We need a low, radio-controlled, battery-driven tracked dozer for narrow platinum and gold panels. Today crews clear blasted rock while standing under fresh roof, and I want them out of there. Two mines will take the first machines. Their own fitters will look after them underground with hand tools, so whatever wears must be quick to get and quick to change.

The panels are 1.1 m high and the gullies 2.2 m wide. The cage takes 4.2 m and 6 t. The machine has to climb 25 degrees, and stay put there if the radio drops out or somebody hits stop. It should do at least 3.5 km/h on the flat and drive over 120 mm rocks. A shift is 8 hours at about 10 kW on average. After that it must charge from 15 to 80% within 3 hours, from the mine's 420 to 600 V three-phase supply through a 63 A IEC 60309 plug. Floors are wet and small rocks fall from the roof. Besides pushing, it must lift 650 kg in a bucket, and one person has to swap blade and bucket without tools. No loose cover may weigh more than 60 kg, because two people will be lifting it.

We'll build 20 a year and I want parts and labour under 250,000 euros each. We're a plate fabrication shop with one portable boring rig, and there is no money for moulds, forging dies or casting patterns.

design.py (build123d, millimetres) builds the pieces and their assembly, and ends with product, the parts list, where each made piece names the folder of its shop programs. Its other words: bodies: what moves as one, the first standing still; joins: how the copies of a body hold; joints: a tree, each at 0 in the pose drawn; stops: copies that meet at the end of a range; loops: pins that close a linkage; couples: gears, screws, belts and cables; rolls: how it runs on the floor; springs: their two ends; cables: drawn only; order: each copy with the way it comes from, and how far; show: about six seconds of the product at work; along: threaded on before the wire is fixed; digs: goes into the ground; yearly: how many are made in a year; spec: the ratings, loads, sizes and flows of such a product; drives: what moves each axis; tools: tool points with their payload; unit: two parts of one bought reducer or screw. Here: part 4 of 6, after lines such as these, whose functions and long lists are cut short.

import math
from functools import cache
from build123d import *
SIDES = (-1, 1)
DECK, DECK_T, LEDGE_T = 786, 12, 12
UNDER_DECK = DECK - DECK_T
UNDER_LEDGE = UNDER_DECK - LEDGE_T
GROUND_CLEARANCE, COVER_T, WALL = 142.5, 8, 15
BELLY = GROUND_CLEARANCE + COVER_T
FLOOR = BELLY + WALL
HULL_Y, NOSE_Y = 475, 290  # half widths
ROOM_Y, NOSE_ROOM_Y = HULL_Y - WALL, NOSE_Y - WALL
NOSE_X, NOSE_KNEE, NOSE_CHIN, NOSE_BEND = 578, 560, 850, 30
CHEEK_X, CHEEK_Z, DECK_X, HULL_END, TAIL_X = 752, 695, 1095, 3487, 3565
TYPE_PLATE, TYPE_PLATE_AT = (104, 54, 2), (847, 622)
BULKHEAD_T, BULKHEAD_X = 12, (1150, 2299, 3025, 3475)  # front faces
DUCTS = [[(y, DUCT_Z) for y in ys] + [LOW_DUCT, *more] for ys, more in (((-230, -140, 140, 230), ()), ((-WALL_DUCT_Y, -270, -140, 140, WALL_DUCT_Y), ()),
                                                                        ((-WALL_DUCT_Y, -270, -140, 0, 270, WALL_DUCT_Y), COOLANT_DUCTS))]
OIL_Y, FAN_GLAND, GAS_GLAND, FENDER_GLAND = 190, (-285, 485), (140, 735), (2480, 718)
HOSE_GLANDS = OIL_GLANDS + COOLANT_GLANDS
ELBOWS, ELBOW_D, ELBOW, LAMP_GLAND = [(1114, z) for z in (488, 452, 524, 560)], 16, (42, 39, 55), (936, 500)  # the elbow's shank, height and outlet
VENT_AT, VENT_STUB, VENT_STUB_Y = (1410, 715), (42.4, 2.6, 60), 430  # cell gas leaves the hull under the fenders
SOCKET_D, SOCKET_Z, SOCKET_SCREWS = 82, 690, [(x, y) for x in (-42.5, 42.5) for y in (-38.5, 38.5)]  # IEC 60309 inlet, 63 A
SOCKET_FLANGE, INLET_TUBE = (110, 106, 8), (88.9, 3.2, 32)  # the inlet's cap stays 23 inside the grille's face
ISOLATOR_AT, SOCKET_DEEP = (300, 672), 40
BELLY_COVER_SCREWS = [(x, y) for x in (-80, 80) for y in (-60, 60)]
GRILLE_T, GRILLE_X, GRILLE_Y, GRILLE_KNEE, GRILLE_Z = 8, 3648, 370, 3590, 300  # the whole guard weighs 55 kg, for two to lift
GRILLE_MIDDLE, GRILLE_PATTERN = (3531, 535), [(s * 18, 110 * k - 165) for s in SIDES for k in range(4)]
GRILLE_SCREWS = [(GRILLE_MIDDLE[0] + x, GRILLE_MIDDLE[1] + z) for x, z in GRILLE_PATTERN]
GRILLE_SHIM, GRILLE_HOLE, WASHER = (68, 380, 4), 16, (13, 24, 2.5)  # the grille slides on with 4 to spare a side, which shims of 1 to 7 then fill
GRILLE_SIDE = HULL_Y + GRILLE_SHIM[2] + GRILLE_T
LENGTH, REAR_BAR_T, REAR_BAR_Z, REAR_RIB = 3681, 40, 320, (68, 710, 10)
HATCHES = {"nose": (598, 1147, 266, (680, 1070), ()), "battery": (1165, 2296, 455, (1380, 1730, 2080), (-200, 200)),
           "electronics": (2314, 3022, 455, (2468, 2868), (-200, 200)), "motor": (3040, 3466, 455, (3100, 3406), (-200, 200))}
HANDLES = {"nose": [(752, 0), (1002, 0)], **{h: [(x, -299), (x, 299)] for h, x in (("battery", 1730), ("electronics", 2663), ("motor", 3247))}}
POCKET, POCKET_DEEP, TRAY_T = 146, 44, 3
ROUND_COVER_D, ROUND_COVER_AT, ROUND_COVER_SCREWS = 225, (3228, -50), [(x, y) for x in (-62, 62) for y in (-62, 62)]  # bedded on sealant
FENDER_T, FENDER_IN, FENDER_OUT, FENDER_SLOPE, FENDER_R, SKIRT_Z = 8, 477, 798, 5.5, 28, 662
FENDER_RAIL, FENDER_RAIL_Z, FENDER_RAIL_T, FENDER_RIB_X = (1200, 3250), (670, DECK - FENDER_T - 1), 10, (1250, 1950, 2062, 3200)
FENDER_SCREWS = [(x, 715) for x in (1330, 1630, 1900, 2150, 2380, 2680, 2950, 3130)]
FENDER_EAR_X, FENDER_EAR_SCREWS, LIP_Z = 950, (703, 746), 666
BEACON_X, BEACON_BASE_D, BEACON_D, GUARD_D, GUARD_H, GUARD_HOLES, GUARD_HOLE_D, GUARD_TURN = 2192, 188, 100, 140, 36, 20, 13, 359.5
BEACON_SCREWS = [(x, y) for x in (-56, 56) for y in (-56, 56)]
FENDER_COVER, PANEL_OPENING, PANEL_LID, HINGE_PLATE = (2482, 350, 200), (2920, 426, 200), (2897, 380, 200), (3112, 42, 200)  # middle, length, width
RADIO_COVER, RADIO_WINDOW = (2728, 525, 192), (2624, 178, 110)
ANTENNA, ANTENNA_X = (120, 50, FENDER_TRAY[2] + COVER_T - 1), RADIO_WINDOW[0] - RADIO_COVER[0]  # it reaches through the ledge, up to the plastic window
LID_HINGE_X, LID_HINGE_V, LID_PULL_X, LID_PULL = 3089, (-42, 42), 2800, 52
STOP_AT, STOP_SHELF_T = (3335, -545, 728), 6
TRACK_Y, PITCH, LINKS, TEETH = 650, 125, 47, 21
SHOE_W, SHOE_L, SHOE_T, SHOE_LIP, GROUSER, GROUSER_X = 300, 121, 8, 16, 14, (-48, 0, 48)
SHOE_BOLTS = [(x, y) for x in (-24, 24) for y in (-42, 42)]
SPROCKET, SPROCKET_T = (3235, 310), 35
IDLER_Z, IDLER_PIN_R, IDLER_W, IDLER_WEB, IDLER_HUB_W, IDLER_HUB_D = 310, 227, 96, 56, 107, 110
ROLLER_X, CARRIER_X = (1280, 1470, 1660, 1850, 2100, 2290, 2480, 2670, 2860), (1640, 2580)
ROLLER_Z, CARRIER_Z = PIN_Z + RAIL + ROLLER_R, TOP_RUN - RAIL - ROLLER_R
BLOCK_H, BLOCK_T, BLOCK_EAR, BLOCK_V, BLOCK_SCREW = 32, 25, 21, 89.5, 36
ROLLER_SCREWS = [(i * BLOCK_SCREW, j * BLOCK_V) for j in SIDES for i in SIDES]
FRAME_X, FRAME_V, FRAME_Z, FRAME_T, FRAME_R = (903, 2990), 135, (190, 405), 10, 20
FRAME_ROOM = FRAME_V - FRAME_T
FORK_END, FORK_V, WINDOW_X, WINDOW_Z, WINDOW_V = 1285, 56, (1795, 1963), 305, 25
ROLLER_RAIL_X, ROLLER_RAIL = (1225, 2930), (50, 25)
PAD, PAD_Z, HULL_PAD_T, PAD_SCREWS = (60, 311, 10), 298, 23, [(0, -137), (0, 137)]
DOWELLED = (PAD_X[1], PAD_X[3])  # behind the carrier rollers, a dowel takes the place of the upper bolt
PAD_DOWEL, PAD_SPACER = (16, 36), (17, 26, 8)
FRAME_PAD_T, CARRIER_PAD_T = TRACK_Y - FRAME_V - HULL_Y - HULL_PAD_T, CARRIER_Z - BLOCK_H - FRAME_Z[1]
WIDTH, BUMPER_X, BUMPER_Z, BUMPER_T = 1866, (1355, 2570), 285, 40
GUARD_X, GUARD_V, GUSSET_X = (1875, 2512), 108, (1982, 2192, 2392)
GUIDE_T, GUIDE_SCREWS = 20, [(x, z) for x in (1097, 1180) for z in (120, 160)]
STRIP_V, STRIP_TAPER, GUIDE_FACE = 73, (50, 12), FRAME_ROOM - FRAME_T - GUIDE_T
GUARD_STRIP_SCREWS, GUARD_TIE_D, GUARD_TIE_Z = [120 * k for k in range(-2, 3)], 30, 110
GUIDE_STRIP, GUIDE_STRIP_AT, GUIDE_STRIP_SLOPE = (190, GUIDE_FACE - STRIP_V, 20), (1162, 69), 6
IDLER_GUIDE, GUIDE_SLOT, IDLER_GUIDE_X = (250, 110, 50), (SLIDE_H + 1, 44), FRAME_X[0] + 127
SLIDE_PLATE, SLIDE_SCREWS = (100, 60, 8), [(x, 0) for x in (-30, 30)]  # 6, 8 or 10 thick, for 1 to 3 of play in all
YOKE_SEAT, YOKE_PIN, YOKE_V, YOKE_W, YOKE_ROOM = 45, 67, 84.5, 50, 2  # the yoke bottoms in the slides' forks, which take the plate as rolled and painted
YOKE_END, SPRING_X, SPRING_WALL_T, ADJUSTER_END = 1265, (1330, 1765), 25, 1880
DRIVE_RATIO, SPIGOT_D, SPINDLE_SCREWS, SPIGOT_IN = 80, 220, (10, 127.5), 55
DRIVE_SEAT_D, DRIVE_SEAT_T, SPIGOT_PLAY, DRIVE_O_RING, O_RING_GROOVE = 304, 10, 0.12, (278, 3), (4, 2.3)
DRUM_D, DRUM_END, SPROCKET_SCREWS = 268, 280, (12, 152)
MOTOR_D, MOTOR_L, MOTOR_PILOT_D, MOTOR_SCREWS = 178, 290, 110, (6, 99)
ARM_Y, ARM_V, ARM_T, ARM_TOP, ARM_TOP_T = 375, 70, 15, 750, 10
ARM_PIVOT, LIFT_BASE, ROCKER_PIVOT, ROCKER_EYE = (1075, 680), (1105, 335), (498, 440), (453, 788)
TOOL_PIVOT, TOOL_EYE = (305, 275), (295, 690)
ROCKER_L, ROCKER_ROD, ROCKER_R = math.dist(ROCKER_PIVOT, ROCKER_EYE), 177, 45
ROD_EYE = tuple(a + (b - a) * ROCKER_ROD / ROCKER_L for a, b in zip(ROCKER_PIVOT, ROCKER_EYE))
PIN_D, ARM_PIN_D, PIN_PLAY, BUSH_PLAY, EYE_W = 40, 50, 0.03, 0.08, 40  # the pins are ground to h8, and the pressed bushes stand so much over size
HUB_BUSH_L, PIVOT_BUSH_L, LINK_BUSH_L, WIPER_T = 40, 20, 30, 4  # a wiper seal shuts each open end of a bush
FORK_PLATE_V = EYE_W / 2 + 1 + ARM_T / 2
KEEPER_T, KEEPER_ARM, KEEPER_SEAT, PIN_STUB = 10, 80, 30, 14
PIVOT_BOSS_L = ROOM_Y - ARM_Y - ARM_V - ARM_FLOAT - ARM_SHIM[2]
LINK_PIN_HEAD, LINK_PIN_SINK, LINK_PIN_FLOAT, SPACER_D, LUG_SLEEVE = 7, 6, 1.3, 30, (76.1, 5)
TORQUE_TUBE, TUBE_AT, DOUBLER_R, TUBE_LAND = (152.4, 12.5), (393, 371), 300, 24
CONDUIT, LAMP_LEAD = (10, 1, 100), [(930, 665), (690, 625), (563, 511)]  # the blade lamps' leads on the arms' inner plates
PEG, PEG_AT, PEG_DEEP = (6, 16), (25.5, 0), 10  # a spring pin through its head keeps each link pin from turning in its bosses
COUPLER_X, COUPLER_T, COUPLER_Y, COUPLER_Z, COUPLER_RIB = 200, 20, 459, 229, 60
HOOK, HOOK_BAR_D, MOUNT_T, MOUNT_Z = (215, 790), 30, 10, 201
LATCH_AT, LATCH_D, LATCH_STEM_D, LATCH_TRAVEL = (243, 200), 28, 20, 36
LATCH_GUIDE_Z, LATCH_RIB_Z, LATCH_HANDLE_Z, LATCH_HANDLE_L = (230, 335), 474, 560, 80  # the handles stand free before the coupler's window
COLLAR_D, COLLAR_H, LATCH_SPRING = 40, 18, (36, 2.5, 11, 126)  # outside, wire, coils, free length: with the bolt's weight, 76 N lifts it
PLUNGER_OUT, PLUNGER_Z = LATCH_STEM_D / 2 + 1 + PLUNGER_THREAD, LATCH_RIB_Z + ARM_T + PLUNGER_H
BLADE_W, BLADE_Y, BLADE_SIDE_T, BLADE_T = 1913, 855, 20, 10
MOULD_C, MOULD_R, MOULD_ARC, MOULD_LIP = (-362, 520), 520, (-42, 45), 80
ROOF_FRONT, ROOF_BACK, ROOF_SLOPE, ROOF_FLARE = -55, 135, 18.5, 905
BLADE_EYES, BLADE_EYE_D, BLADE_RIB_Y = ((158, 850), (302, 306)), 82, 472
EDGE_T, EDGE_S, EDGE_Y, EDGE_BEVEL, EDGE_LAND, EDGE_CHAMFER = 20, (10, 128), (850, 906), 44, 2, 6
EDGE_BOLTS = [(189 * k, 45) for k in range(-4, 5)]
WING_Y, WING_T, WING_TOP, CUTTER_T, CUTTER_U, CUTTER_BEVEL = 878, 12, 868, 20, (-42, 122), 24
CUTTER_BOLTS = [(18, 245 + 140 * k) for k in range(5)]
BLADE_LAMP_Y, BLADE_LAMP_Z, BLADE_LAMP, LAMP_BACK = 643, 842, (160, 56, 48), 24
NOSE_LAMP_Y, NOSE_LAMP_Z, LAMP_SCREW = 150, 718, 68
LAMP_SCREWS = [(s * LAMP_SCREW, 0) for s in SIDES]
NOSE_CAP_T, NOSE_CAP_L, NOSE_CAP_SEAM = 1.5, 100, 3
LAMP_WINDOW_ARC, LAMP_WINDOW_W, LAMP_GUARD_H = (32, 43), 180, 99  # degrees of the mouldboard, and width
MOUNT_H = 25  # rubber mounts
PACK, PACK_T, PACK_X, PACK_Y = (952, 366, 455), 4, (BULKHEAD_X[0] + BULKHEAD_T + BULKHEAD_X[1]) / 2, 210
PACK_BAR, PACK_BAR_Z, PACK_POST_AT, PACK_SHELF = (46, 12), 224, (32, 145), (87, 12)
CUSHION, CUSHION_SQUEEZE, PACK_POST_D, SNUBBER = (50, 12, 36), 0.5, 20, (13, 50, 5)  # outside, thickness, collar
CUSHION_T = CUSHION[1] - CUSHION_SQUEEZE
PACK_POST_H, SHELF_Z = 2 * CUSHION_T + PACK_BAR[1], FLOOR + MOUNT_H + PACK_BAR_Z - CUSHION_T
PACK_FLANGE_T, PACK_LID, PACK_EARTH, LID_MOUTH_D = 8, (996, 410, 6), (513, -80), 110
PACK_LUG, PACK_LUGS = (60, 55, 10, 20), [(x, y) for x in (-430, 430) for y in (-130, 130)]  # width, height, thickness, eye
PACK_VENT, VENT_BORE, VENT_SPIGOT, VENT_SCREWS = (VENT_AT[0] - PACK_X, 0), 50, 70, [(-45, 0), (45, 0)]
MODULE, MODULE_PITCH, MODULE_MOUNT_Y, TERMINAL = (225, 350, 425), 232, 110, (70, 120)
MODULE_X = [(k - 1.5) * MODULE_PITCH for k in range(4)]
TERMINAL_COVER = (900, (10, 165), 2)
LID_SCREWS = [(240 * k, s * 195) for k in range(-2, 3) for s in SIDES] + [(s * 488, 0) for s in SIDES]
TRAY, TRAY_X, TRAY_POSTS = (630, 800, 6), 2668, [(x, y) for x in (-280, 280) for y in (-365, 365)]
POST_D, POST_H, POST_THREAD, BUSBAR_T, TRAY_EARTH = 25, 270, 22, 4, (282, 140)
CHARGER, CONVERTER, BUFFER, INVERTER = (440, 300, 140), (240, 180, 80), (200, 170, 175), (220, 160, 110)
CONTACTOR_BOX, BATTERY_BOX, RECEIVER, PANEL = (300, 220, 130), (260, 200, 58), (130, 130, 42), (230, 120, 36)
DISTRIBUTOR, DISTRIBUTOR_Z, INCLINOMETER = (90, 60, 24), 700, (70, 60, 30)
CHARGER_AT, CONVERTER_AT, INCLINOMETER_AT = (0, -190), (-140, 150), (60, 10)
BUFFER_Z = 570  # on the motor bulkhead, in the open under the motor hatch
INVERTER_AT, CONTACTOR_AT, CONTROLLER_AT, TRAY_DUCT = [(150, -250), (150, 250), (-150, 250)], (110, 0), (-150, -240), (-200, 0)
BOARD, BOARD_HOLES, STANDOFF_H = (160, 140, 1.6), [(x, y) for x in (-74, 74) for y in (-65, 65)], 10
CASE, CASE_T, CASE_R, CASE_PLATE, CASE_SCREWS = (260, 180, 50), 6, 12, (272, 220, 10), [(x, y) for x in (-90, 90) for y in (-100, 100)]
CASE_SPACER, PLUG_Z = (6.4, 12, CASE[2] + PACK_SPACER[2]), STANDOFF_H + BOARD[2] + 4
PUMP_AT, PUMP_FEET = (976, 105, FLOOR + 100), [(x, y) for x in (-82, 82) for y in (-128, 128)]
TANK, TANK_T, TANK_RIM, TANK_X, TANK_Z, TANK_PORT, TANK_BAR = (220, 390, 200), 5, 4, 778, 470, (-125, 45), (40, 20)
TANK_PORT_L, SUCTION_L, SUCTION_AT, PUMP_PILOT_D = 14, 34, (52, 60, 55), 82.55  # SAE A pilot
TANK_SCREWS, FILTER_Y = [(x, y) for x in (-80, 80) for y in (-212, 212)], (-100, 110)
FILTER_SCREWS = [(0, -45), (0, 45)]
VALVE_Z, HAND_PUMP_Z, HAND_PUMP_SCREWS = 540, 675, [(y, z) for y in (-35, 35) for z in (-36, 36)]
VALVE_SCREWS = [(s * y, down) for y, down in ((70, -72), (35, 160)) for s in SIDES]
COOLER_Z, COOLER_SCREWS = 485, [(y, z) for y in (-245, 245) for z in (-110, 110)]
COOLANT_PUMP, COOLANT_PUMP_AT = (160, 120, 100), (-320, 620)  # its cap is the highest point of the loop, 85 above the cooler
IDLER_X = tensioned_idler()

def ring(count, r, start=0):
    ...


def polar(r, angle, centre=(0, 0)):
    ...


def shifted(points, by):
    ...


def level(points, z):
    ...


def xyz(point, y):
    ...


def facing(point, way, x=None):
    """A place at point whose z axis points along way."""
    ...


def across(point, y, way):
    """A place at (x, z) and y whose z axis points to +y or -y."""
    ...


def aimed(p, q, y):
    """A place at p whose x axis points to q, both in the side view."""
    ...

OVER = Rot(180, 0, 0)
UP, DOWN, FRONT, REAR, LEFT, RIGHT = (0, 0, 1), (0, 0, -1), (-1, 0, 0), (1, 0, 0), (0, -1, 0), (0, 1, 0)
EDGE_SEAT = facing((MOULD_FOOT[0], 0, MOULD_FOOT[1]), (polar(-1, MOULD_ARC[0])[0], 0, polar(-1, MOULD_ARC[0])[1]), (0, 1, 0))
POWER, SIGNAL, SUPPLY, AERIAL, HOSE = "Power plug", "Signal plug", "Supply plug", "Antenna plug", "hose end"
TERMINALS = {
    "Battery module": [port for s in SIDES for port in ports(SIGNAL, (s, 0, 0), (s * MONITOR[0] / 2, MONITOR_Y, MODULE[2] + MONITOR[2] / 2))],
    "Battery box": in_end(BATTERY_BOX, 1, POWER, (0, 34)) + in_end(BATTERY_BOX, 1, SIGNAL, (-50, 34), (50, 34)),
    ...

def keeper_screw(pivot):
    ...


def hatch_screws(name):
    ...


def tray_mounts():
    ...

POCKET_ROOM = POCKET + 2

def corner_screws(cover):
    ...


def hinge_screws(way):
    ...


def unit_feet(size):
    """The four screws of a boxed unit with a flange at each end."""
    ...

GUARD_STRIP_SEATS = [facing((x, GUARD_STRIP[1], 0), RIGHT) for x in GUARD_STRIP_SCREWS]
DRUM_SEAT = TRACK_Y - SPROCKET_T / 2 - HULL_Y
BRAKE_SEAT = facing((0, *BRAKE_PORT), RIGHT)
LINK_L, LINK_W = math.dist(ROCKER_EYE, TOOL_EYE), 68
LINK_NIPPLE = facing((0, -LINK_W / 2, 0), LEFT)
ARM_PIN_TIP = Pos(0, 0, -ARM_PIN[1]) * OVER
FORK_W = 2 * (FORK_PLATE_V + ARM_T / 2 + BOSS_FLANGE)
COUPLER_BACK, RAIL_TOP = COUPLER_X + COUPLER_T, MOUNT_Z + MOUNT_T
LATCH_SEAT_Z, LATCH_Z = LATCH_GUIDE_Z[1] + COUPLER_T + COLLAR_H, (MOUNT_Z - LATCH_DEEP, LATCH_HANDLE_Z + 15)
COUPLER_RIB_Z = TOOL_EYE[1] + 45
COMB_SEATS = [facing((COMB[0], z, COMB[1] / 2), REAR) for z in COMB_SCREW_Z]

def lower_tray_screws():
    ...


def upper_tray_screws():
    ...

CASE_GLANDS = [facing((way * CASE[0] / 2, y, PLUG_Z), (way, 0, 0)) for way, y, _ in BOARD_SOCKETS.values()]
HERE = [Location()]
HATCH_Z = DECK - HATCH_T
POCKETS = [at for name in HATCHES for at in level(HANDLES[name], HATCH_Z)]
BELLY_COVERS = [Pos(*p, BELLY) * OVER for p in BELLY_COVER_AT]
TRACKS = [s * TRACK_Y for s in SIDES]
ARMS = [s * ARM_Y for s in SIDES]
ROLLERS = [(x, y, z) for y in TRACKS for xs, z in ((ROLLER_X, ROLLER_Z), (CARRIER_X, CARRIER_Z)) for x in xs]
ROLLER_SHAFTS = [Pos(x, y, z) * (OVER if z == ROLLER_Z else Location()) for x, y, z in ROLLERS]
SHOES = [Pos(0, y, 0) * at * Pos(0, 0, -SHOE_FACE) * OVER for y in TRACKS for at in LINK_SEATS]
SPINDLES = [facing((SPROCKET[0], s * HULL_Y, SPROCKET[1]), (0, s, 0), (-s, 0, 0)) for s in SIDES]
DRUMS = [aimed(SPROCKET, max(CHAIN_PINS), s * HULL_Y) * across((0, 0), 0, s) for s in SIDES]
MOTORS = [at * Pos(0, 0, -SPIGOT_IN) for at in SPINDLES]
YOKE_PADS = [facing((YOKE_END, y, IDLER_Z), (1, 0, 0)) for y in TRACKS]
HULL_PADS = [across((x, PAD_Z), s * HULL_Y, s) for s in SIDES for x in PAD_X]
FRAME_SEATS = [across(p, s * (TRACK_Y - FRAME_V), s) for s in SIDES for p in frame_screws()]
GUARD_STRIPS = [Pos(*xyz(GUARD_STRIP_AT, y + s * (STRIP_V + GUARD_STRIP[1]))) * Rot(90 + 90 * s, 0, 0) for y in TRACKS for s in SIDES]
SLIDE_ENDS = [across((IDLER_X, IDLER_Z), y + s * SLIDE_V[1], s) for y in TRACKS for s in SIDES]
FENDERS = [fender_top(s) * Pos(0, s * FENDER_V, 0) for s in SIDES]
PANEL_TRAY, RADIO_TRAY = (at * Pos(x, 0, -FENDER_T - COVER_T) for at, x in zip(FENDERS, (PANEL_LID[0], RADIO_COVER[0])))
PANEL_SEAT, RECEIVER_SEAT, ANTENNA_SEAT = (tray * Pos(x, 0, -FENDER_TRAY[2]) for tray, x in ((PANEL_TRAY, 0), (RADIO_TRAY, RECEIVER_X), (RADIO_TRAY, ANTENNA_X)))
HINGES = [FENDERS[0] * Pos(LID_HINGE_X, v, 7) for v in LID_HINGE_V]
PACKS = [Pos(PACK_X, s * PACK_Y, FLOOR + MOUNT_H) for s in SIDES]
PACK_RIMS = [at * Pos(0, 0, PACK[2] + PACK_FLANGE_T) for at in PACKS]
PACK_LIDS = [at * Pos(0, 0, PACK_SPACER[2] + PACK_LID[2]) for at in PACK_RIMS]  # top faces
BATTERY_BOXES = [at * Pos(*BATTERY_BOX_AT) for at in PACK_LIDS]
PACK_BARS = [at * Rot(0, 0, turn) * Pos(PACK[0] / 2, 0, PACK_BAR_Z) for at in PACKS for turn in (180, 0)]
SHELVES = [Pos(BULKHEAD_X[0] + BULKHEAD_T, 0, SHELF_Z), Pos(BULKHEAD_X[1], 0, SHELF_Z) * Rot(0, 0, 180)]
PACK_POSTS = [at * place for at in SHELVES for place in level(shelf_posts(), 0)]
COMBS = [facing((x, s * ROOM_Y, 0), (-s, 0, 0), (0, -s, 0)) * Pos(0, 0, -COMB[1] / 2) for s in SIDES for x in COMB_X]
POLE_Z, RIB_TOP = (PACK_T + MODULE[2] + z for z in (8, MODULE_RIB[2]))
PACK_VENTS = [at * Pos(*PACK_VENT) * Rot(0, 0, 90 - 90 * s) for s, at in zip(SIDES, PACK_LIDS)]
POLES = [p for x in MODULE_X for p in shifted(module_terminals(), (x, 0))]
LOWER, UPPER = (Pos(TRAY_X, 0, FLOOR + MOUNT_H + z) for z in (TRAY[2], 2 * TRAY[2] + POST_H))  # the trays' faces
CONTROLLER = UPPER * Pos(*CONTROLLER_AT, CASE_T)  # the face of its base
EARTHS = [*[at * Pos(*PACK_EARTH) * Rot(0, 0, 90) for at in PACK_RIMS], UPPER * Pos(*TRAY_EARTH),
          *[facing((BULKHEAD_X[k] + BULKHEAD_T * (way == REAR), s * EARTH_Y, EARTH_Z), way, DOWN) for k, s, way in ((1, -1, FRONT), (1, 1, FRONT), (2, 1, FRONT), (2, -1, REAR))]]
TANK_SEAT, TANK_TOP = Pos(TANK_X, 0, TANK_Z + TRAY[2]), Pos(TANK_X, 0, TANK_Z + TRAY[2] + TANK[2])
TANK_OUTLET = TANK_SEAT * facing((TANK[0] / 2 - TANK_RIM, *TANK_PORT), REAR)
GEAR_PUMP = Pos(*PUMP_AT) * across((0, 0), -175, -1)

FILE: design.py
VALVES, HAND_PUMP = (facing((BULKHEAD_X[0], 0, z), (-1, 0, 0)) for z in (VALVE_Z, HAND_PUMP_Z))
ELBOW_SEATS = [facing(xyz(p, s * NOSE_Y), (0, s, 0), FRONT) for s in SIDES for p in ELBOWS]
DISTRIBUTOR_SEAT = facing((NOSE_X + WALL, 0, DISTRIBUTOR_Z), REAR)
COOLER, INLET = facing((HULL_END, 0, COOLER_Z), REAR), facing((HULL_END + INLET_TUBE[2] + SOCKET_FLANGE[2], 0, SOCKET_Z), REAR)
ISOLATOR, BUFFER_SEAT = facing((HULL_END, *ISOLATOR_AT), REAR), facing((BULKHEAD_X[2] + BULKHEAD_T, 0, BUFFER_Z), REAR)
COOLANT_PUMP_SEAT = facing((BULKHEAD_X[3], *COOLANT_PUMP_AT), FRONT)
NOSE_LAMPS = [facing((NOSE_X - NOSE_CAP_T, s * NOSE_LAMP_Y, NOSE_LAMP_Z), (-1, 0, 0)) for s in SIDES]
BLADE_LAMPS = [facing((ROOF_BACK + 8, s * BLADE_LAMP_Y, BLADE_LAMP_Z), FRONT, LEFT) for s in SIDES]
LAMP_GUARDS = [facing(xyz(polar(MOULD_R, a, MOULD_C), s * BLADE_LAMP_Y), xyz(polar(-1, a), 0), LEFT) for a in [sum(LAMP_WINDOW_ARC) / 2] for s in SIDES]
WINGS = [facing((0, s * WING_Y, 0), (-1, -s, 0), (s, -1, 0)) for s in SIDES]  # rear faces; z points to the front
CUTTER_SEATS = [at * Pos(-s * u, z, WING_T) for s, at in zip(SIDES, WINGS) for u, z in CUTTER_BOLTS]
EDGE_SEATS = [EDGE_SEAT * at for at in level(EDGE_BOLTS, 0)]
LATCHES = [(LATCH_AT[0], s * LATCH_AT[1]) for s in SIDES]
PLUNGERS = [facing((x, y - s * PLUNGER_OUT, PLUNGER_Z), (0, -s, 0), (s, 0, 0)) for s, (x, y) in zip(SIDES, LATCHES)]

def on(seats, points, z=0, turn=Location()):
    """A place at each point of each seat."""
    return [base * at * turn for base in seats for at in level(points, z)]


def wipers(seats, low, length):
    """A pair at the ends of each bush, lips outward."""
    return [at * place for at in seats for place in (Pos(0, 0, low) * OVER, Pos(0, 0, low + length))]


def kept(pivot, y, way=1):
    """The seats of a pair of pins with their keepers; with way -1 they are greased and drawn from the middle."""
    return [aimed(pivot, keeper_screw(pivot), s * y) * across((0, 0), 0, s * way) for s in SIDES]


def fork_bosses(pivots):
    return [across(p, y + k * (FORK_PLATE_V + ARM_T / 2), k) for y in ARMS for k in SIDES for p in pivots]


KEEPERS = kept(ARM_PIVOT, HULL_Y) + kept(LIFT_BASE, NOSE_ROOM_Y, -1) + kept(ROCKER_PIVOT, ARM_Y + ARM_V) + kept(TOOL_PIVOT, ARM_Y + ARM_V)
LINK_PINS = [across(p, y - FORK_W / 2, -1) for p in (ROD_EYE, ROCKER_EYE, TOOL_EYE) for y in ARMS]
BUSH_BOSSES = fork_bosses([ROCKER_PIVOT]) + fork_bosses([TOOL_PIVOT])
HUBS = [across(ARM_PIVOT, y + k * ARM_V, -k) for y in ARMS for k in SIDES]
HUB_BUSH_Z, PIVOT_BUSH_Z = WIPER_T + 0.5, WIPER_T - WALL
PIVOT_BOSSES = [across(ARM_PIVOT, s * y, s * way) for y, way in ((ROOM_Y, -1), (NOSE_Y, 1)) for s in SIDES]
PITCH_LINKS = [aimed(ROCKER_EYE, TOOL_EYE, y) * Rot(90, 0, 0) for y in ARMS]
LIFT_AXES = [aimed(LIFT_BASE, ROCKER_PIVOT, y) for y in ARMS]
PITCH_AXES = [aimed(ARM_PIVOT, ROD_EYE, y) for y in ARMS]
ARM_LEAD_Y, COUPLER_LEAD = ARM_Y - ARM_V - CONDUIT[0] / 2, (COUPLER_BACK + COUPLER_RIB + CONDUIT[0] / 2, 85)
LIFT_OUT, PITCH_OUT = math.dist(LIFT_BASE, ROCKER_PIVOT), math.dist(ARM_PIVOT, ROD_EYE)

AT = {
    "Belly plate": [Pos(0, 0, BELLY)],
    "Hull side": [Pos(0, s * (HULL_Y - WALL / 2), 0) for s in SIDES],
    "Type plate": [across(TYPE_PLATE_AT, s * HULL_Y, s) for s in SIDES],
    "Vent stub": [across(VENT_AT, s * VENT_STUB_Y, s) for s in SIDES],
    "Hull pad": HULL_PADS,
    "Drive seat": SPINDLES,
    "Front bulkhead": [Pos(BULKHEAD_X[0], 0, 0)],
    "Bay bulkhead": [Pos(BULKHEAD_X[1], 0, 0)],
    "Motor bulkhead": [Pos(BULKHEAD_X[2], 0, 0)],
    "Rear wall": [Pos(BULKHEAD_X[3], 0, 0)],
    "Inlet tube": [facing((HULL_END, 0, SOCKET_Z), REAR)],
    "Inlet flange": [INLET],
    "Nose plate": HERE,
    "Nose side": [Pos(0, s * (NOSE_Y - WALL / 2), 0) for s in SIDES],
    "Nose cap": [Pos(NOSE_X, 0, NOSE_LAMP_Z) * Rot(90 - 90 * s, 0, 0) for s in SIDES],
    "Pivot boss": PIVOT_BOSSES,
    "Arm shim": on(PIVOT_BOSSES, [(0, 0)], PIVOT_BOSS_L),
    "Cylinder boss": [across(LIFT_BASE, s * y, s * way) for y, way in ((ROOM_Y, -1), (NOSE_Y, 1)) for s in SIDES],
    "Tank bar": [Pos(TANK_X + x, 0, TANK_Z) for x, _ in TANK_SCREWS[::2]],
    "Hatch ledge": [Pos(0, 0, UNDER_LEDGE)],
    "Deck frame": [Pos(0, 0, UNDER_DECK)],
    "Belly cover": BELLY_COVERS,
    "Drain plug": on(BELLY_COVERS, [(0, 0)], COVER_T),
    "Belly cover screw": on(BELLY_COVERS, BELLY_COVER_SCREWS, COVER_T),
    "Rear grille": HERE,
    "Rear deck": [Pos(0, 0, UNDER_DECK)],
    "Rear bar": [Pos(0, 0, REAR_BAR_Z)],
    "Rear rib": [Pos(GRILLE_X - GRILLE_T, 0, REAR_BAR_Z + REAR_BAR_T / 2)],
    "Grille shim": [across(GRILLE_MIDDLE, s * HULL_Y, s) for s in SIDES],
    "Grille washer": [across(p, s * GRILLE_SIDE, s) for s in SIDES for p in GRILLE_SCREWS],
    "Grille bolt": [across(p, s * (GRILLE_SIDE + WASHER[2]), s) for s in SIDES for p in GRILLE_SCREWS],

    **{f"{name.capitalize()} hatch": [Pos(0, 0, HATCH_Z)] for name in HATCHES},
    **{f"{name.capitalize()} gasket": [Pos(0, 0, UNDER_DECK)] for name in HATCHES},
    "Hatch spacer": [at for name in HATCHES for at in level(hatch_screws(name), UNDER_DECK)],
    "Hatch screw": [at for name in HATCHES for at in level(hatch_screws(name), DECK)],
    "Handle pocket": POCKETS,
    "Pocket end": on(POCKETS, [(0, s * (POCKET_ROOM + TRAY_T) / 2) for s in SIDES]),
    "Handle": [at * Rot(0, 0, 90 * (name == "nose")) for name in HATCHES for at in level(HANDLES[name], HATCH_Z - POCKET_DEEP)],
    "Cover ring": [Pos(*ROUND_COVER_AT, HATCH_Z)],
    "Round cover": [Pos(*ROUND_COVER_AT, HATCH_Z)],
    "Round cover screw": on([Pos(*ROUND_COVER_AT, DECK)], ROUND_COVER_SCREWS),
    "Charging socket": [INLET],
    "Battery isolator": [ISOLATOR],
    "Socket screw": on([INLET, ISOLATOR], SOCKET_SCREWS, SOCKET_FLANGE[2]),

    "Left front fender": HERE,
    "Left rear fender": HERE,
    "Right front fender": HERE,
    "Right rear fender": HERE,
    "Front fender rail": [Pos(0, s * (HULL_Y + FENDER_RAIL_T / 2), 0) for s in SIDES],
    "Rear fender rail": [Pos(0, s * (HULL_Y + FENDER_RAIL_T / 2), 0) for s in SIDES],
    "Fender rib": [Pos(x, 0, 0) * Rot(0, 0, 90 - 90 * s) for s in SIDES for x in FENDER_RIB_X],
    "Fender ear": [Pos(FENDER_EAR_X, s * (HULL_Y + FENDER_RAIL_T / 2), 0) for s in SIDES],
    "Fender lip": [Pos(0, 0, LIP_Z + FENDER_T / 2) * Rot(90 - 90 * s, 0, 0) for s in SIDES],
    "Fender bolt": [across(p, s * ROOM_Y, -s) for s in SIDES for p in FENDER_SCREWS],
    "Fender ear bolt": [across((FENDER_EAR_X, z), s * (HULL_Y + FENDER_RAIL_T), s) for s in SIDES for z in FENDER_EAR_SCREWS],
    "Left fender ledge": [FENDERS[0] * Pos(0, 0, -FENDER_T)],
    "Right fender ledge": [FENDERS[1] * Pos(0, 0, -FENDER_T)],
    "Panel tray": [PANEL_TRAY],
    "Radio tray": [RADIO_TRAY],
    "Operator panel": [PANEL_SEAT],
    "Radio receiver": [RECEIVER_SEAT],
    "Antenna": [ANTENNA_SEAT],
    "Tray screw": on([PANEL_SEAT], unit_feet(PANEL), 5) + on([RECEIVER_SEAT], unit_feet(RECEIVER), 5) + on([ANTENNA_SEAT], unit_feet(ANTENNA), 5),
    "Fender cover": [FENDERS[0] * Pos(FENDER_COVER[0], 0, 0)],
    "Radio cover": [FENDERS[1] * Pos(RADIO_COVER[0], 0, 0)],
    "Radio window": [FENDERS[1] * Pos(RADIO_WINDOW[0], 0, 0)],
    "Panel lid": [FENDERS[0] * Pos(PANEL_LID[0], 0, 0)],
    "Hinge plate": [FENDERS[0] * Pos(HINGE_PLATE[0], 0, 0)],
    "Lid pull": [FENDERS[0] * Pos(LID_PULL_X, 0, 0)],
    "Hinge base": HINGES,
    "Hinge leaf": HINGES,
    "Hinge screw": on(FENDERS[:1], hinge_screws(1) + hinge_screws(-1), 4),
    "Beacon": [FENDERS[0] * Pos(BEACON_X, 0, -FENDER_T)],
    "Beacon screw": on(FENDERS[:1], [(BEACON_X + x, 0) for x in (-35, 35)], -FENDER_T - COVER_T, OVER),
    "Beacon base": [FENDERS[0] * Pos(BEACON_X, 0, 0)],
    "Beacon guard": [FENDERS[0] * Pos(BEACON_X, 0, 0)],
    "Beacon cap": [FENDERS[0] * Pos(BEACON_X, 0, GUARD_H)],
    "Beacon blank": [FENDERS[1] * Pos(BEACON_X, 0, 0)],
    "Cover screw": on(FENDERS, shifted(BEACON_SCREWS, (BEACON_X, 0))) + on(FENDERS[:1], corner_screws(FENDER_COVER)) + on(FENDERS[1:], corner_screws(RADIO_COVER) + corner_screws(RADIO_WINDOW)),
    "Stop shelf": [Pos(*STOP_AT)],
    "Emergency stop button": [Pos(*STOP_AT)],
    "Stop button nut": [Pos(*STOP_AT) * Pos(0, 0, -STOP_SHELF_T) * OVER],

    "Left track frame": [Pos(0, TRACKS[0], 0)],
    "Right track frame": [Pos(0, TRACKS[1], 0)],
    "Roller rail": [Pos(0, y + s * (FRAME_ROOM - ROLLER_RAIL[0] / 2), ROLLER_Z + BLOCK_H + ROLLER_RAIL[1] / 2) * Rot(90 - 90 * s, 0, 0) for y in TRACKS for s in SIDES],
    "Carrier pad": [Pos(x, y + s * BLOCK_V, FRAME_Z[1]) for y in TRACKS for x in CARRIER_X for s in SIDES],
    "Frame pad": on(HULL_PADS, [(0, 0)], HULL_PAD_T + FRAME_PAD_T, Rot(0, 180, 0)),
    "Frame dowel": [across((x, PAD_Z), s * (HULL_Y + 3), s) for s in SIDES for x in DOWELLED],
    "Frame spacer": FRAME_SEATS,
    "Frame bolt": on(FRAME_SEATS, [(0, 0)], PAD_SPACER[2]),
    "Frame end": [Pos(FRAME_X[1] - 5, y, 0) for y in TRACKS],
    "Spring wall": [Pos(SPRING_X[1], y, IDLER_Z) for y in TRACKS],
    "Window rim": [Pos(sum(WINDOW_X) / 2, s * TRACK_Y, 0) * Rot(0, 0, 90 - 90 * s) for s in SIDES],
    "Idler guide": [across((IDLER_GUIDE_X, IDLER_Z), y + s * FRAME_ROOM, -s) for y in TRACKS for s in SIDES],
    "Loop bumper": [Pos(x, s * (TRACK_Y + FRAME_V), BUMPER_Z) * Rot(0, 0, 90 - 90 * s) for s in SIDES for x in BUMPER_X],
    "Roller guard": [Pos(0, y + s * GUARD_V, 0) for y in TRACKS for s in SIDES],
    "Guard gusset": [Pos(x, y + s * (GUARD_V + FRAME_T / 2), ROLLER_Z + BLOCK_H) * Rot(0, 0, 90 - 90 * s) for y in TRACKS for s in SIDES for x in GUSSET_X],
    "Guard tie": [across((x, GUARD_TIE_Z), y, 1) for y in TRACKS for x in GUSSET_X],
    "Guard strip": GUARD_STRIPS,
    "Strip screw": [at * place for at in GUARD_STRIPS for place in GUARD_STRIP_SEATS],
    "Guide bracket": [Pos(0, y + s * (FRAME_ROOM - FRAME_T / 2), 0) for y in TRACKS for s in SIDES],
    "Chain guide": [Pos(0, y + s * (GUIDE_FACE + GUIDE_T / 2), 0) for y in TRACKS for s in SIDES],
    "Guide strip": [Pos(*xyz(GUIDE_STRIP_AT, y + s * GUIDE_FACE)) * Rot(0, GUIDE_STRIP_SLOPE, 0) * Rot(90 + 90 * s, 0, 0) for y in TRACKS for s in SIDES],
    "Guide bolt": [across(p, y + s * FRAME_ROOM, s) for y in TRACKS for s in SIDES for p in GUIDE_SCREWS],
    "Roller": [across((x, z), y, 1) for x, y, z in ROLLERS],
    "Roller shaft": ROLLER_SHAFTS,
    "Roller screw": on(ROLLER_SHAFTS, ROLLER_SCREWS, BLOCK_EAR - BLOCK_H),
    "Idler": [across((IDLER_X, IDLER_Z), y, 1) * Rot(0, 0, 22.5) for y in TRACKS],
    "Idler shaft": [Pos(IDLER_X, y, IDLER_Z) for y in TRACKS],
    "Slide plate": SLIDE_ENDS,
    "Slide screw": on(SLIDE_ENDS, SLIDE_SCREWS, SLIDE_PLATE[2]),
    "Idler pin": [Pos(IDLER_X + YOKE_PIN, y + s * YOKE_V, IDLER_Z - 32.5) for y in TRACKS for s in SIDES],
    "Idler yoke": [Pos(IDLER_X, y, IDLER_Z) for y in TRACKS],
    "Yoke pad": YOKE_PADS,
    "Yoke bolt": on(YOKE_PADS, [(0, s * 36) for s in SIDES], 0, OVER),
    "Track adjuster": on(YOKE_PADS, [(0, 0)], WALL),
    "Recoil spring": [facing((SPRING_X[0], y, IDLER_Z), (1, 0, 0)) for y in TRACKS],
    "Recoil nut": [facing((SPRING_X[1] + SPRING_WALL_T, y, IDLER_Z), (1, 0, 0)) for y in TRACKS],
    "Reducer spindle": SPINDLES,
    "Reducer input": SPINDLES,
    "Drive O-ring": on(SPINDLES, [(0, 0)], DRIVE_SEAT_T + O_RING_GROOVE[1]),
    "Reducer drum": DRUMS,
    "Brake adapter": [at * BRAKE_SEAT for at in SPINDLES],
    "Spindle bolt": on(SPINDLES, ring(*SPINDLE_SCREWS), -WALL, OVER),
    "Sprocket": on(DRUMS, [(0, 0)], DRUM_SEAT),
    "Sprocket screw": on(DRUMS, ring(*SPROCKET_SCREWS), DRUM_SEAT + SPROCKET_T),
    "Traction motor": MOTORS,
    "Traction rotor": MOTORS,
    "Motor screw": on(MOTORS, ring(*MOTOR_SCREWS), -14, OVER),
    "Track chain": [Pos(0, y, 0) for y in TRACKS],
    "Track shoe": SHOES,
    "Shoe bolt": on(SHOES, SHOE_BOLTS, SHOE_T),

    "Arm plate": [Pos(ARM_PIVOT[0], y + k * (ARM_V - ARM_T / 2), ARM_PIVOT[1]) for y in ARMS for k in SIDES],
    "Arm top": [Pos(ARM_PIVOT[0], y, ARM_PIVOT[1]) for y in ARMS],
    "Arm web": [Pos(420, y, 303) * Rot(0, -38, 0) for y in ARMS],
    "Arm hub": HUBS,
    "Hub bush": on(HUBS, [(0, 0)], HUB_BUSH_Z),
    "Hub wiper": wipers(HUBS, HUB_BUSH_Z, HUB_BUSH_L),
    "Arm doubler": [Pos(ARM_PIVOT[0], s * (ARM_Y - ARM_V - ARM_T / 2), ARM_PIVOT[1]) for s in SIDES],
    "Torque tube": [across(TUBE_AT, ARM_V + ARM_T - ARM_Y, 1)],
    "Arm boss": [across(p, y + k * (ARM_V - ARM_T), -k) for y in ARMS for k in SIDES for p in (ROCKER_PIVOT, TOOL_PIVOT)],
    "Pin boss": fork_bosses([ROD_EYE, ROCKER_EYE]) + fork_bosses([TOOL_EYE]),
    "Bush boss": BUSH_BOSSES,
    "Pivot bush": on(BUSH_BOSSES, [(0, 0)], PIVOT_BUSH_Z),
    "Rocker plate": [aimed(ROCKER_PIVOT, ROCKER_EYE, y + k * FORK_PLATE_V) for y in ARMS for k in SIDES],
    "Rocker spacer": [aimed(ROCKER_PIVOT, ROCKER_EYE, y) * across(((ROCKER_ROD + ROCKER_L) / 2, 0), 0, 1) for y in ARMS],
    "Pitch link": PITCH_LINKS,
    "Link bush": on(PITCH_LINKS, [(0, 0), (LINK_L, 0)], -LINK_BUSH_L / 2),
    "Pin wiper": wipers(BUSH_BOSSES[:4], PIVOT_BUSH_Z, PIVOT_BUSH_L) + wipers(on(PITCH_LINKS, [(0, 0), (LINK_L, 0)]), -LINK_BUSH_L / 2, LINK_BUSH_L)
    + on(BUSH_BOSSES[4:], [(0, 0)], PIVOT_BUSH_Z + PIVOT_BUSH_L),
    "Arm pin": KEEPERS[:2],
    "Pin plug": [at * ARM_PIN_TIP for at in KEEPERS[:2]],
    "Cylinder pin": KEEPERS[2:4],
    "Pivot pin": KEEPERS[4:],
    "Pin keeper": KEEPERS,
    "Keeper bolt": on(KEEPERS, [(KEEPER_ARM, 0)], KEEPER_T),
    "Link pin": LINK_PINS,
    "Pin peg": on(LINK_PINS, [PEG_AT], LINK_PIN_HEAD - PEG[1]),
    "Pin shim": on(LINK_PINS, [(0, 0)], -FORK_W, OVER),
    "Circlip": on(LINK_PINS, [(0, 0)], -FORK_W - LINK_PIN_FLOAT - 0.05, OVER),
    "Grease nipple": on(KEEPERS, [(0, 0)], PIN_STUB) + on(LINK_PINS, [(0, 0)], -LINK_PIN_SINK) + [at * LINK_NIPPLE for at in PITCH_LINKS],
    "Lift cylinder barrel": LIFT_AXES,
    "Lift cylinder rod": on(LIFT_AXES, [(LIFT_OUT, 0)]),
    "Pitch cylinder barrel": PITCH_AXES,
    "Pitch cylinder rod": on(PITCH_AXES, [(PITCH_OUT, 0)]),
    "Coupler plate": [Pos(COUPLER_X, 0, 0)],
    "Hook bar": [across(HOOK, 0, 1)],
    "Coupler lug": [Pos(TOOL_PIVOT[0], y + k * FORK_PLATE_V, TOOL_PIVOT[1]) for y in ARMS for k in SIDES],
    "Coupler rib": [Pos(COUPLER_BACK, 0, COUPLER_RIB_Z)],
    "Latch rib": [Pos(COUPLER_BACK, 0, LATCH_RIB_Z)],
    "Lug sleeve": [across(TOOL_PIVOT, y - EYE_W / 2 - 1, 1) for y in ARMS],
    "Cable conduit": [aimed(p, q, s * ARM_LEAD_Y) * facing((50, 0, 0), REAR) for s in SIDES for p, q in zip(LAMP_LEAD, LAMP_LEAD[1:])]
    + [Pos(COUPLER_LEAD[0], s * COUPLER_LEAD[1], z) for z in (LATCH_RIB_Z - 8, COUPLER_RIB_Z + ARM_T - CONDUIT[2]) for s in SIDES],
    "Latch guide": [Pos(x, y, z) for x, y in LATCHES for z in LATCH_GUIDE_Z],
    "Latch rest": [Pos(x + LATCH_STEM_D / 2 + 8, y, LATCH_RIB_Z + ARM_T) for x, y in LATCHES],
    "Plunger lug": PLUNGERS,
    "Plunger body": PLUNGERS,
    "Plunger pin": PLUNGERS,
    "Latch bolt": level(LATCHES, LATCH_Z[0]),
    "Latch handle": [across((x, LATCH_HANDLE_Z), y + LATCH_HANDLE_L / 2 * s, -s) for s, (x, y) in zip(SIDES, LATCHES)],
    "Latch collar": level(LATCHES, LATCH_SEAT_Z - COLLAR_H),
    "Latch pin": [across((x, LATCH_SEAT_Z - COLLAR_H / 2), y + COLLAR_D / 2 * s, -s) for s, (x, y) in zip(SIDES, LATCHES)],
    "Latch spring": level(LATCHES, LATCH_SEAT_Z),

    "Mouldboard": HERE,
    "Blade roof": HERE,
    "Blade heel": HERE,
    "Blade side": [Pos(0, s * (BLADE_Y + BLADE_SIDE_T / 2), 0) for s in SIDES],
    "Blade rib": [Pos(0, s * BLADE_RIB_Y, 0) for s in SIDES],
    "Blade mount": HERE,
    "Mount shelf": [Pos(ROOF_BACK, 0, HOOK[1] + HOOK_BAR_D / 2 + MOUNT_T)],
    "Latch socket": level(LATCHES, MOUNT_Z),
    "Blade wing": [at * Pos(0, 0, WING_T / 2) * Rot(0, 90 + 90 * s, 0) for s, at in zip(SIDES, WINGS)],
    "Left side cutter": on(WINGS[:1], [(0, 0)], WING_T),
    "Right side cutter": on(WINGS[1:], [(0, 0)], WING_T),
    "Cutting edge": [EDGE_SEAT],
    "Plough bolt": on(CUTTER_SEATS + EDGE_SEATS, [(0, 0)], EDGE_T),
    "Plough nut": on(CUTTER_SEATS, [(0, 0)], -WING_T, OVER) + on(EDGE_SEATS, [(0, 0)], -BLADE_T, OVER),
    "Blade lamp": BLADE_LAMPS,
    "Nose lamp": NOSE_LAMPS,
    "Lamp screw": on(NOSE_LAMPS, LAMP_SCREWS, 8) + on(BLADE_LAMPS, LAMP_SCREWS, 0, OVER),
    "Lamp guard": LAMP_GUARDS,

    "Battery case": PACKS,
    "Battery case side": on(PACKS, [(0, s * (PACK[1] - PACK_T) / 2) for s in SIDES]),
    "Pack flange": on(PACKS, [(0, 0)], PACK[2]),
    "Battery module": on(PACKS, [(x, 0) for x in MODULE_X], PACK_T),
    "Busbar": on(PACKS, [(s * MODULE_PITCH, TERMINAL[1]) for s in SIDES], POLE_Z),
    "Pack fuse": on(PACKS, [(0, TERMINAL[1])], POLE_Z),
    "Terminal cover": on(PACKS, [(0, 0)], RIB_TOP),
    "Terminal cover screw": on(PACKS, [(x, TERMINAL[1]) for x in MODULE_X], RIB_TOP + TERMINAL_COVER[2]),
    "Cable lug": [at * Pos(s * (MODULE_X[-1] + TERMINAL[0]), TERMINAL[1], POLE_Z) * Rot(0, 0, -90) for at in PACKS for s in SIDES],
    "Terminal washer": on(PACKS, POLES, POLE_Z + BUSBAR_T),
    "Terminal screw": on(PACKS, POLES, POLE_Z + BUSBAR_T + 2),
    "Pack gasket": PACK_RIMS,
    "Pack spacer": on(PACK_RIMS, LID_SCREWS),
    "Battery lid": on(PACK_LIDS, [(0, 0)], -PACK_LID[2]),
    "Battery lid screw": on(PACK_LIDS, LID_SCREWS),
    "Pack lug": on(PACK_LIDS, PACK_LUGS),
    "Pack vent": PACK_VENTS,
    "Vent screw": on(PACK_VENTS, VENT_SCREWS, 6),
    "Battery box": BATTERY_BOXES,
    "Battery box screw": on(BATTERY_BOXES, unit_feet(BATTERY_BOX), 6),
    "Pack foot": on(PACKS, [(x, s * MODULE_MOUNT_Y) for x in MODULE_X for s in SIDES], -MOUNT_H),
    "Pack bar": PACK_BARS,
    "Pack shelf": SHELVES,
    "Pack post": PACK_POSTS,
    "Pack cushion": on(PACK_POSTS, [(0, 0)], CUSHION_T) + on(PACK_POSTS, [(0, 0)], CUSHION_T + PACK_BAR[1], OVER),
    "Snubber washer": on(PACK_POSTS, [(0, 0)], PACK_POST_H),
    "Pack screw": on(PACK_POSTS, [(0, 0)], PACK_POST_H + SNUBBER[2]),
    "Line comb": COMBS,
    "Comb screw": [at * place for at in COMBS for place in COMB_SEATS],
    "Rubber mount": level(tray_mounts(), FLOOR),
    "Mount screw": on(HERE, tray_mounts(), BELLY, OVER),
    "Lower tray": on([LOWER], [(0, 0)], -TRAY[2]),
    "Upper tray": on([UPPER], [(0, 0)], -TRAY[2]),
    "Tray post": on([LOWER], TRAY_POSTS),
    "Post bolt": on([UPPER], TRAY_POSTS),
    "Charger": on([LOWER], [CHARGER_AT]),
    "Converter": on([LOWER], [CONVERTER_AT]),
    "Buffer battery": [BUFFER_SEAT],
    "Inclinometer": on([LOWER], [INCLINOMETER_AT]),
    "Inverter": on([UPPER], INVERTER_AT[:2]) + on([UPPER], INVERTER_AT[2:], turn=Rot(0, 0, 180)),
    "Contactor box": on([UPPER], [CONTACTOR_AT]),
    "Unit screw": on([LOWER], lower_tray_screws(), 6) + on([UPPER], upper_tray_screws(), 6),
    "Buffer screw": on([BUFFER_SEAT], unit_feet(BUFFER), 6),
    "Standoff": on([CONTROLLER], BOARD_HOLES),
    "Controller board": on([CONTROLLER], [(0, 0)], STANDOFF_H),
    "Board screw": on([CONTROLLER], BOARD_HOLES, STANDOFF_H + BOARD[2]),
    "Controller base": on([CONTROLLER], [(0, 0)], -CASE_T),
    "Controller case": [CONTROLLER],
    "Controller gland": [CONTROLLER * at for at in CASE_GLANDS],
    "Controller spacer": on([CONTROLLER], CASE_SCREWS),

    "Controller gasket": on([CONTROLLER], [(0, 0)], CASE_SPACER[2]),
    "Controller cover": on([CONTROLLER], [(0, 0)], CASE_SPACER[2]),
    "Controller cover screw": on([CONTROLLER], CASE_SCREWS, CASE_SPACER[2] + CASE_T),
    "Lamp distributor": [DISTRIBUTOR_SEAT],
    "Distributor screw": on([DISTRIBUTOR_SEAT], unit_feet(DISTRIBUTOR), 5),
    "Grommet": [facing((x, *p), REAR) for x, ducts in zip(BULKHEAD_X, DUCTS) for p in ducts],
    "Bulkhead elbow": ELBOW_SEATS,
    "Bulkhead nut": on(ELBOW_SEATS, [(0, 0)], -WALL, OVER),
    "Hose gland": [facing((BULKHEAD_X[3], *p), FRONT) for p in HOSE_GLANDS],
    "Cable gland": [*[across(p, s * y, -s) for p, y in ((FENDER_GLAND, ROOM_Y), (LAMP_GLAND, NOSE_ROOM_Y)) for s in SIDES], *[facing((BULKHEAD_X[3], *p), FRONT) for p in (FAN_GLAND, GAS_GLAND)]],
    "Earth lug": EARTHS,
    "Earth washer": on(EARTHS, [(0, 0)], 4),
    "Earth screw": on(EARTHS, [(0, 0)], 5.5),
    "Pump motor": [Pos(*PUMP_AT)],
    "Gear pump": [GEAR_PUMP],
    "Pump screw": on([GEAR_PUMP], [(s * 53, 0) for s in SIDES], 12),
    "Pump foot bolt": level(shifted(PUMP_FEET, PUMP_AT), FLOOR + 14),
    "Tank base": on([TANK_SEAT], [(0, 0)], -TRAY[2]),
    "Tank shell": [TANK_SEAT],
    "Tank end": on([TANK_SEAT], [(TANK_RIM - TANK[0] / 2, 0)]),
    "Tank outlet end": on([TANK_SEAT], [(TANK[0] / 2 - TANK_RIM - TANK_T, 0)]),
    "Tank port": [TANK_OUTLET],
    "Suction fitting": on([TANK_OUTLET], [(0, 0)], TANK_PORT_L),
    "Tank screw": on([TANK_SEAT], TANK_SCREWS),
    "Return filter": on([TANK_TOP], [(0, FILTER_Y[1])]),
    "Filler breather": on([TANK_TOP], [(0, FILTER_Y[0])]),
    "Filter screw": on(on([TANK_TOP], [(0, y) for y in FILTER_Y]), FILTER_SCREWS, 5),
    "Valve block": [VALVES],
    "Hand pump": [HAND_PUMP],
    "Cooler": [COOLER],
    "Coolant pump": [COOLANT_PUMP_SEAT],
    "Coolant pump screw": on([COOLANT_PUMP_SEAT], unit_feet(COOLANT_PUMP), 6),
    "Wall screw": on([VALVES], VALVE_SCREWS, 12) + on([HAND_PUMP], HAND_PUMP_SCREWS, 12) + on([COOLER], COOLER_SCREWS, 12),
}
PLUG_SEATS = {kind: [(f"{piece}-{n + 1}", at * place) for piece, found in TERMINALS.items() for n, at in enumerate(AT[piece]) for k, place in found if k == kind] for kind in (POWER, SIGNAL, SUPPLY, AERIAL)}
AT |= {kind: [at for _, at in seats] for kind, seats in PLUG_SEATS.items()}


# Names, joins and steps of assembly

def all_of(*pieces):
    return [f"{piece}-{k + 1}" for piece in pieces for k in range(len(AT[piece]))]


def share(k, count, *pieces):
    """The k-th of count equal shares of each piece's copies."""
    return [name for piece in pieces for n in [len(AT[piece]) // count] for name in all_of(piece)[k * n:(k + 1) * n]]


def half(k, *pieces):
    return share(k, 2, *pieces)


def listed(copies):
    return all_of(copies) if isinstance(copies, str) else copies


def each(kind, small, large):
    """Joins the small copies to the large ones, in equal shares and in their order."""
    small, large = listed(small), listed(large)
    return [[name, large[k * len(large) // len(small)], kind] for k, name in enumerate(small)]


def every(kind, first, second):
    return [[a, b, kind] for a in listed(first) for b in listed(second)]


def put(copies, way, travel=80):
    return [{"put": listed(copies), "from": list(way), "travel": travel}]


def sideways(copies, travel=80, way=1):
    """The left half of the copies comes from the left and the right half from the right; with way -1, from the middle."""
    names = listed(copies)
    return put(names[:len(names) // 2], (0, -way, 0), travel) + put(names[len(names) // 2:], (0, way, 0), travel)


def axially(copies, travel=60, way=1):
    """Each copy comes along its own z axis."""
    steps = {}
    for name in listed(copies):
        piece, _, number = name.rpartition("-")
        steps.setdefault(tuple(round(way * v, 5) for v in Plane(AT[piece][int(number) - 1]).z_dir), []).append(name)
    return [step for axis, names in steps.items() for step in put(names, axis, travel)]


def through(copies, *moves):
    """The moves lead from the copies' places outward."""
    return [{"put": listed(copies), "path": [list(move) for move in moves]}]


def from_hatch(copies, back=60, up=300):
    """Each copy is lowered in and then comes along its own z axis."""
    return [step for run in axially(copies) for step in through(run["put"], [back * v for v in run["from"]], (0, 0, up))]


def plugs_of(copies):
    return [f"{kind}-{k + 1}" for kind, seats in PLUG_SEATS.items() for k, (unit, _) in enumerate(seats) if unit in listed(copies)]


def plugged(copies):
    return axially(plugs_of(copies), 20)


def first(copies):
    return [{"put": listed(copies)}]


def group(name, *steps):
    return [{"group": name, "steps": [step for run in steps for step in run]}]


SIDE_NAMES = ("left", "right")
FRAMES, FENDER_NAMES = all_of("Left track frame", "Right track frame"), all_of("Left front fender", "Left rear fender", "Right front fender", "Right rear fender")
FENDER_LEDGES, HATCH_NAMES = all_of("Left fender ledge", "Right fender ledge"), all_of(*(f"{name.capitalize()} hatch" for name in HATCHES))
BULKHEADS = all_of("Front bulkhead", "Bay bulkhead", "Motor bulkhead", "Rear wall")
ARM_BOSSES, ROCKER_BOSSES, COUPLER_BOSSES = all_of("Arm boss"), all_of("Pin boss")[:8], all_of("Pin boss")[8:]
ROCKER_SEALS, LINK_SEALS, COUPLER_SEALS = all_of("Pin wiper")[:8], all_of("Pin wiper")[8:16], all_of("Pin wiper")[16:]
KEPT_PINS = all_of("Arm pin", "Cylinder pin", "Pivot pin")
ROLLERS_A_SIDE = len(ROLLERS) // 2


def hull_steps():
    return [*first("Belly plate"), *put(BULKHEADS, UP), *axially("Inlet tube"), *axially("Inlet flange"), *put("Nose plate", FRONT), *put("Tank bar", UP),
            *put("Pack shelf", UP, 400), *axially("Pack post"),
            *[step for name, bosses, k in (("Nose side", 2, 0), ("Nose side", 3, 1), ("Hull side", 0, 0), ("Hull side", 1, 1)) for step in (
                *group(f"{SIDE_NAMES[k]} {name.lower()}", first(half(k, name)), axially(share(bosses, 4, "Pivot boss", "Cylinder boss"))),
                *put([f"@{SIDE_NAMES[k]} {name.lower()}"], (0, SIDES[k], 0)))],
            *axially("Type plate"), *axially("Vent stub"), *axially("Hull pad"), *axially("Drive seat"), *put("Hatch ledge", UP), *put("Deck frame", UP),
            *[step for k, s in enumerate(SIDES) for step in (*through(half(k, "Bulkhead elbow"), (0, 60 * s, 0), (-600, 0, 0)),
                                                             *through(half(k, "Bulkhead nut"), (0, -60 * s, 0), (-60, 0, 0), (0, 0, 400)))]]
